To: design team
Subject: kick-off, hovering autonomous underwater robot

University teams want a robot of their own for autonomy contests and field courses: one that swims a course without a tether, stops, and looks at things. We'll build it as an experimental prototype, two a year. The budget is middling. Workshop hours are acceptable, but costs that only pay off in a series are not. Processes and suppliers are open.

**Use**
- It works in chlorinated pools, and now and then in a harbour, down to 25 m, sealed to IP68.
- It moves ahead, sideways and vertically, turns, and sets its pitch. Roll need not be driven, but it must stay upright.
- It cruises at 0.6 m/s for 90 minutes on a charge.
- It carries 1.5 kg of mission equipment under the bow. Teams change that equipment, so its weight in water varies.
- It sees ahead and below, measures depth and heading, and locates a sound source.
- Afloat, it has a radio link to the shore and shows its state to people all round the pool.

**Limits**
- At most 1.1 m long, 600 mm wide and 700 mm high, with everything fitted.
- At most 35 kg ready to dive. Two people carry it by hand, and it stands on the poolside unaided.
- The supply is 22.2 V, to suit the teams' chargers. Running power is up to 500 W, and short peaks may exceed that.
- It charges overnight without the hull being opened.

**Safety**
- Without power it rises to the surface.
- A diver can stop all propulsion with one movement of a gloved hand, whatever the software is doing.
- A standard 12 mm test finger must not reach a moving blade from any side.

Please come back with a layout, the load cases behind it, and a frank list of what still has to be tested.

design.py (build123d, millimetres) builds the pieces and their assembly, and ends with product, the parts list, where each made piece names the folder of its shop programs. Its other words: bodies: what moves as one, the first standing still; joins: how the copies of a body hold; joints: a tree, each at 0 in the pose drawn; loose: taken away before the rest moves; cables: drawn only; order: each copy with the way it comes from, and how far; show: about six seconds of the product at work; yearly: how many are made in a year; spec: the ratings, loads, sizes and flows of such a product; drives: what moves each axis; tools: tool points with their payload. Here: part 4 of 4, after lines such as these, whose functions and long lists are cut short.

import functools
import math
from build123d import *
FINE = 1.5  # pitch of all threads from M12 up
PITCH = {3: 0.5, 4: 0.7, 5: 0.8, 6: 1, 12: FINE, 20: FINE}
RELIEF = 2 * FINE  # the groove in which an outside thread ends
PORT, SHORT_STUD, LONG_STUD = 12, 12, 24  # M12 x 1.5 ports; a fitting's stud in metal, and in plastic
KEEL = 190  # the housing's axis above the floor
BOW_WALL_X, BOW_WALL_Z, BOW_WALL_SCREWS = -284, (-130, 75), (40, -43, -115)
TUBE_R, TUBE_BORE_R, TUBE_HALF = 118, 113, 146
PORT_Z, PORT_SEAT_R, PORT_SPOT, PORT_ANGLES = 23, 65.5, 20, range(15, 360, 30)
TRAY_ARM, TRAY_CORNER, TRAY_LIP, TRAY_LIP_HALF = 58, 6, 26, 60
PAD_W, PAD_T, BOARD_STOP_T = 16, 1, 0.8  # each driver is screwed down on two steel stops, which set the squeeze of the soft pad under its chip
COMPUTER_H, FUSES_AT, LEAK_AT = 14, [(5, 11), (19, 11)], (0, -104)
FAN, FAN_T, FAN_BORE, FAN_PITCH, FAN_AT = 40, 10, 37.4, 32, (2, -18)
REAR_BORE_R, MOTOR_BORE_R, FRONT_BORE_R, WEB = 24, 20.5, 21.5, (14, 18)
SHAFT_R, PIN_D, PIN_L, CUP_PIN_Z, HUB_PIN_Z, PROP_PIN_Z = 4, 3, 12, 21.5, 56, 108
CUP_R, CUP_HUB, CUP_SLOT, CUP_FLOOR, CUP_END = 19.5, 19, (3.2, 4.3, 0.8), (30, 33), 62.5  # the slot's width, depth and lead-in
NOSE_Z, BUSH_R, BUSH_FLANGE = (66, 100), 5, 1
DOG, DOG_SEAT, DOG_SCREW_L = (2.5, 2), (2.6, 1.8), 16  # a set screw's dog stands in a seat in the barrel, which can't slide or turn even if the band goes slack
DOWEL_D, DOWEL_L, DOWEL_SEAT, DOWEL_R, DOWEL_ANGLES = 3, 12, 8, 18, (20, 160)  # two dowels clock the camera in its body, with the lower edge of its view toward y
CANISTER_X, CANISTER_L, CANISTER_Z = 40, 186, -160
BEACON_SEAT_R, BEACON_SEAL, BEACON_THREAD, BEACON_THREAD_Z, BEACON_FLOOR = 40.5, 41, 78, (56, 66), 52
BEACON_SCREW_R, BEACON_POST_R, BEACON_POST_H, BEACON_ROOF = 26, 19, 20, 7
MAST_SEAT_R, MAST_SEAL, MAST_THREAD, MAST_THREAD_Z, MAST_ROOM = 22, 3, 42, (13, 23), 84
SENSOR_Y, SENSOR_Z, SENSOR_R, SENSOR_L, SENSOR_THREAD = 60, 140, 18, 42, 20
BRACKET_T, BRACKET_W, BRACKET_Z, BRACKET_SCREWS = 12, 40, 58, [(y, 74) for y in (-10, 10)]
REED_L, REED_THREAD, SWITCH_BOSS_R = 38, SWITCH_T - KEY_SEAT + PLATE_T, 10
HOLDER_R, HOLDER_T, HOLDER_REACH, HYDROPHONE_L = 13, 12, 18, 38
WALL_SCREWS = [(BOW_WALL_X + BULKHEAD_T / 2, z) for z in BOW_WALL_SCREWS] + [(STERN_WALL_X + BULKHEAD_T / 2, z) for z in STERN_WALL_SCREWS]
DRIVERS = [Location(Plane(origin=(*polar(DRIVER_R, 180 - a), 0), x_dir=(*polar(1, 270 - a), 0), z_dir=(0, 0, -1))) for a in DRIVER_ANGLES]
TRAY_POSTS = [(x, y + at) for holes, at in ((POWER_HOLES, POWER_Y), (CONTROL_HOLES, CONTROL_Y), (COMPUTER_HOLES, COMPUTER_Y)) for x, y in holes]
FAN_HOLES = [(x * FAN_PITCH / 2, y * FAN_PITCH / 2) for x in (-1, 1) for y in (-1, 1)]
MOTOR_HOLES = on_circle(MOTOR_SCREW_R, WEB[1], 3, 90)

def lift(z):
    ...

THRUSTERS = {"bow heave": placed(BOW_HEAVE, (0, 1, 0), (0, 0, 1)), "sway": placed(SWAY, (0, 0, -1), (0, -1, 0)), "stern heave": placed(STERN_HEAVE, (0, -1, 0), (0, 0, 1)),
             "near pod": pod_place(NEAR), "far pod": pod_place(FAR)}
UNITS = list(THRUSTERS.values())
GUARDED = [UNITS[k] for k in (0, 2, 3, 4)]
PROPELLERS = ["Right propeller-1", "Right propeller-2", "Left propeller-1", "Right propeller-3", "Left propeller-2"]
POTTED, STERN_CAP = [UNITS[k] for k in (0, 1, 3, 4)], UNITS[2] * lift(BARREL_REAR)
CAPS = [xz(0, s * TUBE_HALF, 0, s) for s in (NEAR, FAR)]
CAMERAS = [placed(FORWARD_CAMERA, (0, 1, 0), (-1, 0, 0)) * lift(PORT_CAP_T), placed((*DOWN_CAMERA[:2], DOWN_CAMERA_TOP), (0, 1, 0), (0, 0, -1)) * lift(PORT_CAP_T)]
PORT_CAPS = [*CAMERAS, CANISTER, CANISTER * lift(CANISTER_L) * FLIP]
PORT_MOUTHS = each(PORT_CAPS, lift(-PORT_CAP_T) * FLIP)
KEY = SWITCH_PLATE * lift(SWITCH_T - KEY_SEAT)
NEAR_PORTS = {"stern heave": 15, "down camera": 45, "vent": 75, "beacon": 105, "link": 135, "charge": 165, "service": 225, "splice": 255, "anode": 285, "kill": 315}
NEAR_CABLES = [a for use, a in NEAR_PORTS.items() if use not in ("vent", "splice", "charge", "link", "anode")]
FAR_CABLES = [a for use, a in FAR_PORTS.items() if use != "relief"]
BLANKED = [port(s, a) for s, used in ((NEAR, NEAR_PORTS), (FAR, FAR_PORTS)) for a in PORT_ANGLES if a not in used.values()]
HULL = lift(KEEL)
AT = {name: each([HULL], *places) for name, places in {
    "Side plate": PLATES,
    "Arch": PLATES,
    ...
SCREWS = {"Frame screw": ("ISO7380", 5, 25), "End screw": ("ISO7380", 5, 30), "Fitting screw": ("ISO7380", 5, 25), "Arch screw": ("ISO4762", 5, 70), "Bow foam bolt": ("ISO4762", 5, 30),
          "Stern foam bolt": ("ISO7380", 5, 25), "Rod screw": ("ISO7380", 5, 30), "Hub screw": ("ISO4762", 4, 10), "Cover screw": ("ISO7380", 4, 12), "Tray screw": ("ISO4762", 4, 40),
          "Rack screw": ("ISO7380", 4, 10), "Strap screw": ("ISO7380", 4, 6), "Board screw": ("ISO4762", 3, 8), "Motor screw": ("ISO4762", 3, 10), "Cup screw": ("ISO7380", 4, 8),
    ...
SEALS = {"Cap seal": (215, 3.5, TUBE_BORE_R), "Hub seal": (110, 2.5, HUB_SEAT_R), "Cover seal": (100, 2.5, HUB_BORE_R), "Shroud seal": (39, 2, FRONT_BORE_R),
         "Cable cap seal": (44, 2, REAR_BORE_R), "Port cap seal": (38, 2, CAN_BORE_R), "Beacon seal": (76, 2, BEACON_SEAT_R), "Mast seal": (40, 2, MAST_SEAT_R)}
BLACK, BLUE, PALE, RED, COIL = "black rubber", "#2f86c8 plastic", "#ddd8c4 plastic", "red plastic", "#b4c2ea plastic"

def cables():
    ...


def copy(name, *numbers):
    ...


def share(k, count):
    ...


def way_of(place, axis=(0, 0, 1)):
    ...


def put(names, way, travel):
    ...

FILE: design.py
def drive(name, numbers=None, travel=None):
    """Steps that put those copies in along their own z, together where they are parallel."""
    sets = {}
    for k in range(len(AT[name])) if numbers is None else numbers:
        sets.setdefault(tuple(way_of(AT[name][k])), []).append(f"{name}-{k + 1}")
    return [put(names, way, travel or SCREWS[name][2] + 1) for way, names in sets.items()]


def group(name, first, *steps):
    return {"group": name, "steps": [{"put": [first] if isinstance(first, str) else first}, *steps]}


def ringed(name, piece, *rings):
    """A plug with its O-rings stretched into their grooves."""
    return group(name, piece, *[{"put": [ring], "in_place": "opened"} for ring in rings])


def thruster_steps(k, name):
    n, front, back, side = k + 1, way_of(UNITS[k]), way_of(UNITS[k], (0, 0, -1)), way_of(UNITS[k], (1, 0, 0))
    guard, (cup_pin, hub_pin, propeller_pin) = [GUARDED.index(UNITS[k])] if UNITS[k] in GUARDED else [], copy("Drive pin", *share(k, 3))
    return group(f"{name} thruster", f"Barrel-{n}",
                 group(f"{name} motor", [f"Motor-{n}", f"Motor shaft-{n}"], put(cup_pin, side, 20)), put(f"@{name} motor", back, 120),
                 *drive("Motor screw", share(k, 3), 90),
                 group(f"{name} cup", f"Drive cup-{n}", put(f"Outer magnet-{n}", front, 25)), put(f"@{name} cup", front, 80), *drive("Cup screw", [k], 75),
                 ringed(f"{name} shroud", f"Shroud-{n}", f"Shroud seal-{n}"), put(f"@{name} shroud", front, 65),
                 put(f"Clamp-{n}", front, 105), *pinch_steps(k),
                 group(f"{name} nose", f"Nose-{n}", *drive("Bush", share(k, 2), 12),
                       group(f"{name} rotor", f"Propeller shaft-{n}", put(f"Rotor hub-{n}", back, 26), put(hub_pin, side, 16), put(f"Inner magnet-{n}", back, 24)), put(f"@{name} rotor", back, 86),
                       put(f"Thrust washer-{n}", front, 40), put(propeller_pin, side, 30)), put(f"@{name} nose", front, 60),
                 put(f"Duct-{n}", front, 65), *drive("Strut screw", share(k, 3), 46), put(PROPELLERS[k], front, 42), put(f"Propeller washer-{n}", front, 15), put(f"Propeller nut-{n}", front, 15),
                 *[step for g in guard for step in (*drive("Guard", [g], 10), *drive("Guard screw", share(g, 3), 14))],
                 group(f"{name} cable cap", *cable_entry(k), {"put": [f"Cable cap seal-{n}"], "in_place": "opened"}),
                 put(f"@{name} cable cap", back, 25), *drive("Plug screw", share(k, 3)))


def cable_entry(k):
    """A thruster's cable cap, and the step that seals its cable in."""
    if UNITS[k] not in POTTED:
        return "Stern cable cap-1", *drive("Penetrator", [2], 26)
    n = POTTED.index(UNITS[k]) + 1
    return f"Cable cap-{n}", {"put": [f"Potting-{n}"], "in_place": "poured"}


def pinch_steps(k):
    return [*drive("Dog screw", [k], 42), *drive("Pinch washer", [k], 10), *drive("Pinch screw", [k])]


def clamp_steps(k):
    return [*drive("Clamp washer", share(k, 2), 5), *drive("Clamp screw", share(k, 2))]


def cushioned(k, name, way, travel):
    """Puts a unit in with the sponge ring that is stuck to its end."""
    return [group(f"cushioned {k + 1}", name, put(f"Cushion-{k + 1}", way, 15)), put(f"@cushioned {k + 1}", way, travel)]


def port_cap_steps(k):
    fitting = put(("Penetrator-1", "Penetrator-2", "Battery socket-1", "Relief valve-1")[k], way_of(PORT_MOUTHS[k]), 26)
    sleeve = [put(f"Spacer sleeve-{k + 1}", way_of(PORT_CAPS[k], (0, 0, -1)), 35)] if k < 3 else []
    return [*sleeve, group(f"port cap {k + 1}", f"Port cap-{k + 1}", {"put": [f"Port cap seal-{k + 1}"], "in_place": "opened"}, fitting),
            put(f"@port cap {k + 1}", way_of(PORT_CAPS[k], (0, 0, -1)), 20), *drive("Plug screw", share(len(UNITS) + k, 3))]


def cap_steps(k):
    out, n, split = way_of(CAPS[k]), k + 1, len(PORT_ANGLES) - len(NEAR_PORTS)
    if k == 0:
        fittings = [*drive("Connector", range(len(NEAR_CABLES)), 25), *drive("Blanked connector", range(split), 25),
                    *[step for name in ("Splice socket", "Link socket", "Anode holder") for step in drive(name, travel=25)],
                    *[put([f"{a}-1", f"{b}-1"], way_of(AT[a][0]), 25) for a, b in (("Vent body", "Vent plug"), ("Charge socket", "Charge cap"))]]
    else:
        fittings = [*drive("Connector", range(len(NEAR_CABLES), len(NEAR_CABLES) + len(FAR_CABLES)), 25), *drive("Blanked connector", range(split, len(BLANKED)), 25),
                    *drive("Relief valve", [1], 30)]
    return [*[{"put": [ring], "in_place": "opened"} for ring in copy("Cap seal", *share(k, 2))],
            ringed(f"hub {n}", f"Hub-{n}", f"Hub seal-{n}"), put(f"@hub {n}", out, 15), *drive("Hub screw", share(k, 6)), *fittings]


def closing_steps(k):
    n = k + 1
    return [*drive("Rod screw", share(k, 2), 60), ringed(f"cover {n}", f"Hub cover-{n}", f"Cover seal-{n}"), put(f"@cover {n}", way_of(CAPS[k]), 12), *drive("Cover screw", share(k, 4))]

def order():
    up, down, near, far, bow, stern = (0, 0, 1), (0, 0, -1), (0, -1, 0), (0, 1, 0), (-1, 0, 0), (1, 0, 0)
    walls, posts, last = len(WALL_SCREWS), len(TRAY_POSTS), len(AT["Connector"]) - 1
    return [
        {"put": ["Bow bulkhead-1"]}, put(copy("Cross nut"), bow, 20),
        *[thruster_steps(k, name) for k, name in enumerate(THRUSTERS)],
        put("@bow heave thruster", bow, 40), *clamp_steps(0), put("@sway thruster", stern, 40), *clamp_steps(1),
        *[group(f"camera {k + 1}", f"Camera body-{k + 1}", *drive("Camera window", [k], 10), *drive("Camera dowel", share(k, 2), 75),
                *cushioned(k, f"Camera-{k + 1}", way_of(CAMERAS[k], down), 80), *port_cap_steps(k), *([put("Clamp-6", down, 70), *pinch_steps(5)] if k else [])) for k in range(2)],
        put("@camera 1", bow, 40), *drive("Camera screw"), put("@camera 2", bow, 40), *clamp_steps(3),
        put("Side plate-2", far, 40), *drive("Frame screw", range(walls, walls + 3)),
        group("stern wall", "Stern bulkhead-1", put("@stern heave thruster", stern, 40), *clamp_steps(2)), put("@stern wall", near, 40), *drive("Frame screw", range(walls + 3, 2 * walls)),
        group("near side", "Side plate-1", put("Switch plate-1", near, 12), put("Keeper-1", near, 6), *drive("Switch screw"), put("Reed switch-1", far, 20)),
        put("@near side", near, 60), *drive("Frame screw", range(walls)),
        group("end wall", "End plate-1", put(["Mast foot-1", "Sensor bracket-1"], bow, 20), *drive("Fitting screw"),
              group("depth sensor", "Sensor body-1", put("Pressure transducer-1", bow, 16), *drive("Sensor connector", travel=14)), put("@depth sensor", stern, 15)), put("@end wall", bow, 90), *drive("End screw"),
        group("wing", "Wing-1", put("Skeg-1", down, 10), *drive("Skeg screw")), put("@wing", stern, 40), *drive("Frame screw", range(2 * walls, len(AT["Frame screw"]))),
        put("Skeg clip-1", far, 10), *drive("Lead clip screw", [2]),
        put("@near pod thruster", up, 60), put("@far pod thruster", up, 60), *drive("Pod screw"), *drive("Pod washer", travel=10), *drive("Pod nut", travel=10),
        group("service", "Service socket-1", put("Socket clip-1", bow, 50)), put("@service", down, 25), *drive("Socket screw"),
        group("housing", "End cap-2", *cap_steps(1), put(copy("Thermal pad"), near, 35),
              *[step for n in range(1, len(DRIVERS) + 1) for step in (group(f"driver {n}", f"Driver board-{n}", put(f"Driver chip-{n}", near, 10), put(f"Heat sink-{n}", near, 10),
                                                                            put(copy("Board stop", *share(n - 1, 2)), far, 5)), put(f"@driver {n}", near, 35))],
              *drive("Board screw", range(posts, posts + 10)),
              group("rack", "Rack tray-1", put(copy("Standoff"), down, 12), put(copy("Strap nut"), up, 6), put(copy("Rack block"), up, 30), *drive("Block screw"),
                    {"put": ["Rack foot-1"], "path": [[0, 0, -TRAY_LIP], [0, -20, 0]]}, *drive("Rack screw"),
                    put(["Battery pad-1", "Stop liner-1"], down, 30), put("Thruster battery-1", down, 60),
                    *[step for n in (1, 2) for step in (group(f"strap {n}", f"Battery strap-{n}", put(f"Strap liner-{n}", up, 50)), put(f"@strap {n}", down, 50))], *drive("Strap screw"),
                    put("Leak probe-1", far, 10), *drive("Board screw", [posts + 13])), put("@rack", near, 40), *drive("Tray screw"),
              put(["Power board-1", "Controller board-1", "Computer-1"], up, 30), *drive("Board screw", range(posts)), put("Fan-1", up, 20), *drive("Fan screw"),
              put(copy("Tie rod"), up, 20), *closing_steps(1),
              put("Housing tube-1", near, 2 * TUBE_HALF + 10), group("near cap", "End cap-1", *cap_steps(0)), put("@near cap", near, 40), *closing_steps(0)),
        put("@housing", up, 330), put(copy("Arch"), up, 140), *drive("Arch screw"),
        put("Bow foam-1", up, 100), put(copy("Foam washer"), up, 20), *drive("Bow foam bolt"),
        group("stern foam", "Stern foam-1", put(copy("Foam insert"), down, 30)), put("@stern foam", up, 190), *drive("Stern foam bolt"), put("Centre foam-1", up, 150),
        put(copy("Deck lug"), up, 20),
        group("beacon", "Beacon body-1", {"put": ["Beacon seal-1"], "in_place": "opened"}, *drive("Connector", [last], 14), *drive("Beacon post", travel=22),
              group("lamp", "Beacon board-1", put(copy("Beacon LED"), up, 10), put("Compass-1", up, 10)), put("@lamp", up, 15), *drive("Board screw", range(posts + 10, posts + 13)),
              group("beacon cover", "Beacon cover-1", put("Beacon shade-1", down, 60)), put("@beacon cover", up, 50), put("Beacon foot-1", down, 40),
              group("bridge", "Bridge-1", *drive("Clinch nut", travel=6)), put("@bridge", down, 30), *drive("Beacon screw")), put("@beacon", up, 50), *drive("Bridge screw"),
        put("Mast post-1", up, 30), *drive("Post screw"),
        group("mast", "Mast disc-1", group("mast plug", "Mast plug-1", *drive("Mast connector", travel=26)), put("@mast plug", down, 40), {"put": ["Mast seal-1"], "in_place": "opened"},
              group("mast body", "Mast body-1", put("Mast tube-1", up, 25), *cushioned(3, "Radio-1", down, 220)), put("@mast body", up, 30)), put("@mast", up, 20), *drive("Disc screw"),
        group("canister", "Canister-1", *cushioned(2, "Logic battery-1", bow, CANISTER_L), *port_cap_steps(2), *port_cap_steps(3), put("P-clip-1", stern, 170), put("P-clip-2", stern, 85)),
        put("@canister", down, 60), *drive("Clip screw"),
        *[step for k in range(len(AT["Trim weight"])) for step in drive("Trim weight", [k], 20)], *drive("Short trim screw"), *drive("Long trim screw"), *drive("Bow trim screw"),
        # each holder is turned onto its hydrophone, so that no lead is twisted; the bow's goes in through the window
        *[group(f"hydrophone {n}", f"Hydrophone-{n}", put(f"Hydrophone holder-{n}", down, 14)) for n in (1, 2, 3)],
        put("@hydrophone 1", near, 20), put("@hydrophone 2", far, 20), {"put": ["@hydrophone 3"], "path": [[0, 0, 24], [0, -60, 0]]}, *drive("Holder screw"),
        *drive("Splice", travel=25), *drive("Battery plug", travel=20), *drive("Anode", travel=8),
        put("Side guard-1", near, 10), put("Side guard-2", far, 10), *drive("Side guard screw"), put(copy("Lead clip"), near, 10), *drive("Lead clip screw", range(2)),
        group("key", "Kill key-1", put("Key magnet-1", far, 6)), put("@key", near, 12),
        {"put": copy("Cable tie"), "in_place": "tied"}, *drive("Link plug", travel=50),
    ]


# Materials, finishes and bought units
ALUMINIUM, SHEET, STAINLESS, ACETAL = "aluminium 6061-T6", "aluminium 5052-H32", "stainless steel 316", "acetal (POM)"
WHITE, CREAM, DARK, FOAM, GOLD, SILVER = "#e6e6dc plastic", "#eadfc2 plastic", "#16120f plastic", "#1c120e paint", "#c2ad78 anodised aluminium", "anodised aluminium"
MADE = {("PP", WHITE): ["Side plate", "Arch", "End plate", "Bow bulkhead", "Stern bulkhead", "Wing", "Rack foot", "Hydrophone holder", "Skeg"],
        ("foam", FOAM): ["Bow foam", "Centre foam", "Stern foam"],  # rigid closed-cell PVC foam of 100 kg/m3 under epoxy paint
        (ALUMINIUM, GOLD): ["Housing tube", "End cap", "Hub", "Hub cover", "Barrel", "Switch plate"],
        (ALUMINIUM, SILVER): ["Camera body", "Beacon body", "Mast post", "Tie rod", "Rack block"],
        (ALUMINIUM, "polished aluminium"): ["Canister"],
        (SHEET, SILVER): ["Rack tray", "Bridge", "Beacon shade"],
        (ACETAL, WHITE): ["Clamp", "Beacon foot", "Shroud"],
        (ACETAL, DARK): ["Nose", "Port cap", "Mast foot", "Mast disc", "Sensor bracket"],
        (ACETAL, CREAM): ["Mast plug"],
        ("PVC", DARK): ["Cable cap", "Stern cable cap", "Kill key", "Spacer sleeve"],
        ("PVC", WHITE): ["Deck lug"],
        ("PA12", DARK): ["Right propeller", "Left propeller", "Duct", "Guard", "Side guard"],
        (STAINLESS, "stainless steel"): ["Propeller shaft", "Rotor hub", "Trim weight"],
        ("stainless steel 304", "stainless steel"): ["Battery strap"],
        ("stainless steel 430", "stainless steel"): ["Drive cup", "Keeper"],
        ("acrylic", "clear"): ["Camera window", "Beacon cover", "Mast tube"],
        ("PVC", CREAM): ["Mast body", "Foam insert"],
        ("brass C360", "brass"): ["Sensor body"],
        ("silicone", "grey rubber"): ["Thermal pad"],
        ("rubber EPDM", BLACK): ["Battery pad"],
        ("FR4", "green"): ["Power board", "Controller board", "Driver board", "Beacon board"]}


def thread(male, d, z0, z1, pitch=None, at=(0, 0)):
    return {"male": male, "d": d, "pitch": pitch or PITCH[d], "from": [*at, z0], "to": [*at, z1]}


def unit(name, material, finish, grams, *threads):
    return {"bought": name, "material": material, "finish": finish, "grams": grams, **({"threads": list(threads)} if threads else {})}


def pieces():
    stud, long_stud = thread(True, PORT, 0, -SHORT_STUD), thread(True, PORT, 0, -LONG_STUD)
    motor = "brushless inrunner motor 40 x 70, 24 V, 100 W, 0.32 N m, 3000 rpm, Hall sensors, eight-way latching plug"
    vent, charge = "vacuum vent M12 x 1.5 with O-ring and plug", "wet-mate bulkhead connector M12 x 1.5, 6 pins, 5 A, with O-ring and screwed dummy plug"
    port_metal = "anodised aluminium and neoprene"  # the hubs' own metal
    neck, sleeve = thread(True, 14, 10, 20, 1), thread(False, 14, 12, 20, 1)
    steel = {"material": STAINLESS, "finish": "stainless steel"}
    found = {name: {"folder": name.lower().replace(" ", "_"), "material": material, "finish": finish} for (material, finish), names in MADE.items() for name in names}
    for name, male, d, (z0, z1) in (("Beacon body", True, BEACON_THREAD, BEACON_THREAD_Z), ("Beacon cover", False, BEACON_THREAD, BEACON_THREAD_Z), ("Mast plug", True, MAST_THREAD, MAST_THREAD_Z),
                                    ("Mast body", False, MAST_THREAD, MAST_THREAD_Z), ("Sensor body", True, SENSOR_THREAD, (-BRACKET_T, -RELIEF)),
                                    ("Sensor bracket", False, SENSOR_THREAD, (0, BRACKET_T))):
        found[name]["threads"] = [thread(male, d, z0, z1, FINE, (0, SENSOR_Z) if name == "Sensor bracket" else (0, 0))]
    return {
        **found,
        **{name: {"bought": f"{kind} M{m}x{length}", **steel} for name, (kind, m, length) in SCREWS.items()},
        **{name: {"bought": f"ORING {bore}x{cord}", "material": "rubber NBR", "finish": "black rubber"} for name, (bore, cord, _) in SEALS.items()},
        **{name: {"bought": size, **steel} for name, size in (("Thrust washer", "ISO7089 M8"), ("Propeller washer", "ISO7089 M6"), ("Pod nut", "ISO7040 M5"),
                                                              ("Strap nut", "CLINCH M4"), ("Clinch nut", "CLINCH M5"), ("Standoff", "STANDOFF M3x10"), ("Camera dowel", f"ISO2338 {DOWEL_D}x{DOWEL_L}"))},
        **dict.fromkeys(("Foam washer", "Pod washer"), unit("large washer ISO7093 M5, 15 x 1, stainless", STAINLESS, "stainless steel", 1.2)),
        "Potting": unit("polyurethane potting resin, poured round the cable", "polyurethane", DARK, 2.6),
        "Pinch washer": unit("large washer ISO7093 M4, 12 x 1, stainless", STAINLESS, "stainless steel", 0.78),
        "Clamp washer": unit("thick washer DIN 7349 M5, 15 x 2, stainless", STAINLESS, "stainless steel", 2.5),
        "Board stop": unit(f"narrow washer NF E 25-514 Z M3, 6 x {BOARD_STOP_T}, stainless", STAINLESS, "stainless steel", 0.13),
        "Dog screw": unit(f"set screw with dog point ISO 4028 M4 x {DOG_SCREW_L}, stainless, with locking patch", STAINLESS, "stainless steel", 1.2, thread(True, 4, 0, DOG[1] - DOG_SCREW_L)),
        "Drive pin": unit(f"slotted spring pin ISO 8752 {PIN_D} x {PIN_L}, stainless", "stainless steel 301", "stainless steel", 0.39),
        "Propeller nut": unit("self-locking cap nut DIN 986 M6 with nylon insert, stainless", STAINLESS, "stainless steel", 3.4, thread(False, 6, 0, 8.4)),
        "Cross nut": unit("cross nut M5, 10 x 12, stainless", STAINLESS, "stainless steel", 6, thread(False, 5, 4.3, -4.3)),
        "Cushion": unit("self-adhesive sponge rubber ring 40 x 30 x 3", "foam", BLACK, 0.25),
        "Guard screw": {"bought": "TAPPING 2.9x13", "material": STAINLESS, "finish": "blackened steel"},
        "Key magnet": unit("disc magnet 20 x 3, neodymium, epoxy-sealed", "neodymium", "dark grey plastic", 7),
        "Motor": unit(motor, "steel and copper", "steel", 450, *[thread(False, 3, 0, -7, at=tuple(p.position)[:2]) for p in MOTOR_HOLES]),
        "Motor shaft": unit(motor, "steel C45", "steel", 30, thread(False, 4, CUP_FLOOR[0] - WEB[0], CUP_FLOOR[0] - WEB[0] - 6.2)),
        "Outer magnet": unit("ring magnet 33 x 28 x 20, eight poles, neodymium N35, nickel-plated", "neodymium", "nickel", 36),
        "Inner magnet": unit("ring magnet 22 x 14 x 20, eight poles, neodymium N35, epoxy-sealed", "neodymium", "dark grey plastic", 34),
        "Bush": unit("flanged plain bush 8 x 10 x 10, flange 15, plastic, for under water", "filled PPS with solid lubricant", "dark grey plastic", 0.65),
        "Connector": unit("underwater connector M12 x 1.5, 8 pins, 7 A, with O-ring and moulded plug, cable to 7 mm, 100 m", "anodised aluminium and polyurethane", DARK, 12, stud),
        "Sensor connector": unit("underwater connector M12 x 1.5, 3 pins, with O-ring and moulded plug, cable to 7 mm, 100 m", "brass and polyurethane", DARK, 22, stud),
        "Penetrator": unit("potted cable penetrator M12 x 1.5 with long stud, O-ring and boot, cable to 7 mm, 100 m", "anodised aluminium and polyurethane", DARK, 14, long_stud),
        "Relief valve": unit("pressure relief valve M12 x 1.5 with long stud and O-ring, opens at 0.3 bar", "anodised aluminium", DARK, 18, long_stud),
        "Splice socket": unit("wet-mate bulkhead connector M12 x 1.5, 8 pins, male, 5 A, with O-ring", port_metal, DARK, 10, stud, neck),
        "Splice": unit("wet-mate plug, 8 pins, female, 5 A, with locking sleeve and potted sleeve for four leads, 100 m", "acetal and polyurethane", "#cfd6c4 plastic", 9, sleeve),
        "Battery socket": unit("wet-mate bulkhead connector M12 x 1.5, 2 pins, female, 10 A, with long stud and O-ring", port_metal, DARK, 12, long_stud, neck),
        "Battery plug": unit("wet-mate plug, 2 pins, male, 10 A, with locking sleeve and boot, 100 m", "acetal and neoprene", DARK, 5, sleeve),
        "Blanked connector": unit("wet-mate bulkhead connector M12 x 1.5 with O-ring and dummy plug, spare", port_metal, DARK, 14, stud),
        "Vent body": unit(vent, "anodised aluminium", DARK, 14, stud),
        "Vent plug": unit(vent, STAINLESS, "chrome", 14),
        "Charge socket": unit(charge, port_metal, DARK, 10, stud, neck),
        "Charge cap": unit(charge, "acetal", DARK, 3, sleeve),
        "Link socket": unit("wet-mate bulkhead connector M12 x 1.5, 2 pins, female, 10 A, with O-ring", port_metal, DARK, 10, stud, neck),
        "Link plug": unit("wet-mate shorting plug, 2 pins, 10 A, with locking sleeve", "acetal", DARK, 4, sleeve),
        "Anode holder": unit("blanking plug M12 x 1.5 with O-ring and anode stud M16 x 1.5, threads bare", "anodised aluminium", DARK, 17, stud, thread(True, 16, 18, 26, FINE)),
        "Anode": unit("screw-on sacrificial anode 26 x 42, aluminium-indium alloy", "aluminium", "#7d8688 aluminium", 52, thread(False, 16, 20, 26, FINE)),
        "Service socket": unit("wet-mate inline Ethernet socket, 8 pins, moulded onto its lead, with cap, 100 m", "neoprene", DARK, 22),
        "Socket clip": unit("nylon P-clip 16 mm, 12 wide, M5, black", "pa6", "black plastic", 1.64),
        "Skeg clip": unit("nylon P-clip 7 mm, 10 wide, M4, natural", "pa6", WHITE, 0.7),
        "Lead clip": unit("nylon P-clip 3 mm, 10 wide, M4, natural", "pa6", WHITE, 0.36),
        "Mast connector": unit("wet-mate connector M12 x 1.5, 6 pins, with O-ring, plug and long boot", "brass and neoprene", DARK, 52, long_stud),
        "Thruster battery": unit("lithium polymer battery pack 22.2 V, 14 Ah, 60 A, with thermistor and a protection board that balances the cells and cuts off by cell voltage and heat", "lithium cells", "dark blue plastic", 1850),
        "Logic battery": unit("lithium-ion battery pack 22.2 V, 3.4 Ah, six 18650 cells, with XT30 plug, thermistor and balancing protection board", "lithium cells", "blue plastic", 310),
        "Computer": unit("PC/104 single-board computer 12 V 12 W, four Ethernet ports with 12 V on their spare pairs, with heat sink", "FR4 and aluminium", "dark green plastic", 180,
                         *[thread(False, 3, COMPUTER_H, COMPUTER_H - 8, at=(FAN_AT[0] + x, FAN_AT[1] + y)) for x, y in FAN_HOLES]),
        "Fan": unit("axial fan 40 x 40 x 10, 12 V 1 W, 11 m3/h", "pbt, glass-filled", "black plastic", 16.7),
        "Camera": unit("Ethernet camera module 12 V 2 W, 1.3 megapixels, with 4 mm lens, two locating holes and eight-way latching plug", "aluminium and glass", DARK, 75),
        "Radio": unit("Wi-Fi bridge module 12 V 2 W, with 2.4 GHz whip antenna", "FR4 and ABS", "#d8d8d8 plastic", 55),
        "Pressure transducer": unit("pressure transducer 0 to 5 bar, 5 V, 13 x 14", STAINLESS, "stainless steel", 12),
        "Hydrophone": unit("hydrophone 18 x 38, 1 to 50 kHz, with preamplifier 5 V and stud M6", "stainless steel and polyurethane", "#8f948c plastic", 26, thread(True, 6, 0, -HOLDER_T)),
        "Reed switch": unit("potted reed switch M12 x 1.5, 100 V, 1 A, normally open", STAINLESS, "stainless steel", 18, thread(True, PORT, -0.5, -REED_THREAD)),
        "Driver chip": unit("MCT8316Z three-phase bridge with Hall commutation, 35 V, 8 A peak, QFN 5 x 7", "epoxy and copper", DARK, 0.1),
        "Heat sink": unit("stick-on heat sink 7 x 7 x 6", "aluminium", "black anodised aluminium", 0.55),
        "Strap liner": unit("self-adhesive rubber tape 25 x 1, 182 long", "rubber EPDM", BLACK, 5.2),
        "Stop liner": unit("self-adhesive rubber tape 20 x 2, 30 long", "rubber EPDM", BLACK, 1.4),
        "Leak probe": unit("leak probe 30 x 10, 5 V", "FR4", "green", 2),
        "Compass": unit("attitude and heading module 12 x 12, 3.3 V", "FR4", DARK, 1),
        "Beacon LED": unit("LED 5 mm, blue, 20 mA, right-angle legs", "epoxy", "#6f9bff plastic", 0.3),
        "Beacon post": unit("brass pillar M3, 20 high, with a stud of 6", "brass", "brass", 4.3, thread(True, 3, 0, -6), thread(False, 3, BEACON_POST_H, BEACON_POST_H - 8)),
        "P-clip": unit("P-clip 50 mm, band 15 wide, long leg, rubber-lined stainless steel, M5", STAINLESS, "stainless steel", 33),
        "Cable tie": unit("nylon tie 4.8 wide, drawn round a flat rail", "pa66", DARK, 1.45),
    }


def joins():
    pairs = [(f"{a}-{n}", f"{b}-{n}", how) for n in range(1, len(UNITS) + 1) for a, b, how in (
        ("Outer magnet", "Drive cup", "glue"), ("Inner magnet", "Rotor hub", "glue"), ("Inner magnet", "Outer magnet", "magnet"), ("Clamp", "Barrel", "clamp"),
        ("Driver chip", "Driver board", "solder"), ("Heat sink", "Driver chip", "glue"))]
    for k in range(len(UNITS)):
        cup_pin, hub_pin, propeller_pin = copy("Drive pin", *share(k, 3))
        pairs += [(pin, f"{host}-{k + 1}", "press") for pin, host in ((cup_pin, "Motor shaft"), (hub_pin, "Propeller shaft"), (hub_pin, "Rotor hub"), (propeller_pin, "Propeller shaft"))]
        pairs += [(bush, f"Nose-{k + 1}", "press") for bush in copy("Bush", *share(k, 2))]
        pairs += [(stop, f"Driver board-{k + 1}", "glue") for stop in copy("Board stop", *share(k, 2))]
    pairs += [(potting, cap, "glue") for potting, cap in zip(copy("Potting"), copy("Cable cap"))]
    pairs += [(dowel, body, "press") for k, body in enumerate(copy("Camera body")) for dowel in copy("Camera dowel", *share(k, 2))]
    for name, host, how in (("Arch", "Housing tube-1", "clamp"), ("Standoff", "Rack tray-1", "press"), ("Strap nut", "Rack tray-1", "press"), ("Clinch nut", "Bridge-1", "press"), ("Cross nut", "Bow bulkhead-1", "press"),
                            ("Beacon LED", "Beacon board-1", "solder"), ("Compass", "Beacon board-1", "solder"), ("Beacon shade", "Beacon cover-1", "glue"), ("Mast tube", "Mast body-1", "glue"),
                            ("Pressure transducer", "Sensor body-1", "glue"), ("Battery pad", "Rack tray-1", "glue"), ("Stop liner", "Rack tray-1", "glue"), ("Foam insert", "Stern foam-1", "glue"),
                            ("Bow foam", "Centre foam-1", "glue"), ("Stern foam", "Centre foam-1", "glue"), ("P-clip", "Canister-1", "clamp"), ("Keeper", "Switch plate-1", "glue"), ("Key magnet", "Kill key-1", "glue"),
                            ("Deck lug", "Centre foam-1", "glue"), ("Socket clip", "Service socket-1", "clamp"), ("Thermal pad", "End cap-2", "glue")):
        pairs += [(one, host, how) for one in copy(name)]
    pairs += [(f"{a}-{n}", f"{b}-{n}", how) for n in (1, 2) for a, b, how in (("Camera window", "Camera body", "glue"), ("Strap liner", "Battery strap", "glue"), ("Cable tie", "Side plate", "tie"))]
    pairs += [(cushion, host, "glue") for cushion, host in zip(copy("Cushion"), (*copy("Camera"), "Logic battery-1", "Radio-1"))]
    return [list(pair) for pair in (*pairs, ("Clamp-6", "Camera body-2", "clamp"))]


def rotor(k):
    names = ("Motor shaft", "Drive cup", "Cup screw", "Outer magnet", "Inner magnet", "Rotor hub", "Propeller shaft", "Thrust washer", "Propeller washer", "Propeller nut")
    return [*[f"{name}-{k + 1}" for name in names], *copy("Drive pin", *share(k, 3)), PROPELLERS[k]]


product = {
    "name": "Hovering autonomous underwater robot",
    "yearly": 2,
    "pieces": pieces(),
    "bodies": {"hull": ["Side plate-1"], **{f"{name} rotor": rotor(k) for k, name in enumerate(THRUSTERS)}, "key": ["Kill key-1", "Key magnet-1"]},
    "joins": joins(),
    "joints": [*[{"name": name, "type": "hinge", "on": "hull", "moves": f"{name} rotor", "at": list((HULL * at * lift(NOSE_Z[1])).position), "axis": way_of(at)} for name, at in THRUSTERS.items()],
               # its magnet holds the key on the keeper with about 15 N, until a diver pulls it off
               {"name": "kill key", "type": "slide", "on": "hull", "moves": "key", "at": list((HULL * KEY).position), "axis": way_of(KEY), "range": [0, 25], "loose": True}],
    # At 0.068 N m an ampere: the propeller takes 0.28 N m at 2,000 rpm and gives 30 N, and 0.47 N m at 2,580 rpm for 49 N.
    "drives": [{"joint": name, "by": [f"Motor-{k + 1}", f"Motor shaft-{k + 1}"], "rated": 0.28, "peak": 0.47, "speed": 12000, "brake": False} for k, name in enumerate(THRUSTERS)],
    "tools": [{"on": "Bow bulkhead-1", "at": [BOW_WALL_X, 0, KEEL + BOW_WALL_Z[0]], "payload_kg": 1.5}],
    # Thruster rail: thruster battery, 22.2 V, 21 A running and 35 A peak, to five drivers (4.2 A each, and limited by its bridge to 7 A), which feed their motors and read
    #   their Hall sensors through one cable each. It has two branches, each with a relay of 30 A: the three tunnel thrusters (21 A peak, fuse 25 A) and the pods (14 A, fuse 20 A).
    # Kill key: its reed switch first charges the drivers through 10 ohms, and 0.1 s later closes the relays. Pulling it puts all five bridges to sleep by a gate
    #   on the controller board, and then the relays open without load; either alone stops the drives. There are no brakes.
    #   The precharge switches itself off 0.1 s after the relays are told to close, so a branch with a blown fuse or an open relay goes dead, and the controller
    #   sees that; a resettable fuse of 0.2 A keeps the resistor under its rating if that switch sticks.
    # Logic rail: logic battery, 22.2 V, 1.3 A, through the canister's plug and the splice to the power board, where the thruster battery backs it through a diode. It reaches the converters
    #   and the relays' coils through the link plug on the near hub, which is the main switch: without that plug all is off.
    # 12 V, 1.7 A: computer, the fan on its heat sink, which also stirs the air against the wet tube, and by its Ethernet cables the two cameras and the radio in the mast.
    #   The service socket is its fourth port.
    # 5 V, 0.4 A: controller board, and from its plugs beacon and compass, depth sensor, three hydrophones and leak probe.
    # The charging socket reaches each battery through a diode and a fuse, with 3 A at most, and brings out the thruster battery's voltage and thermistor.
    #   Housing and canister each have a relief valve.
    # On each board, plugs of one series and pin count have one pin-out, so no lead fits where it would do harm.
    "cables": cables(),
    "order": order(),
    "show": [{"light": True, "seconds": 0.5},
             {"move": {"bow heave": 1080, "stern heave": -1080}, "seconds": 1.5, "steady": True},
             {"move": {"near pod": 1440, "far pod": -1440, "bow heave": 1440, "stern heave": -1440}, "seconds": 2, "steady": True},
             {"move": {"sway": 1080, "bow heave": 1800, "stern heave": -1800}, "seconds": 1.5, "steady": True},
             {"move": {"near pod": 2160, "far pod": -720, "sway": 1440}, "seconds": 1, "steady": True}],
    "spec": {"grams": 29000,
             "volts": 22.2, "watts": 500, "ip": 68},
}
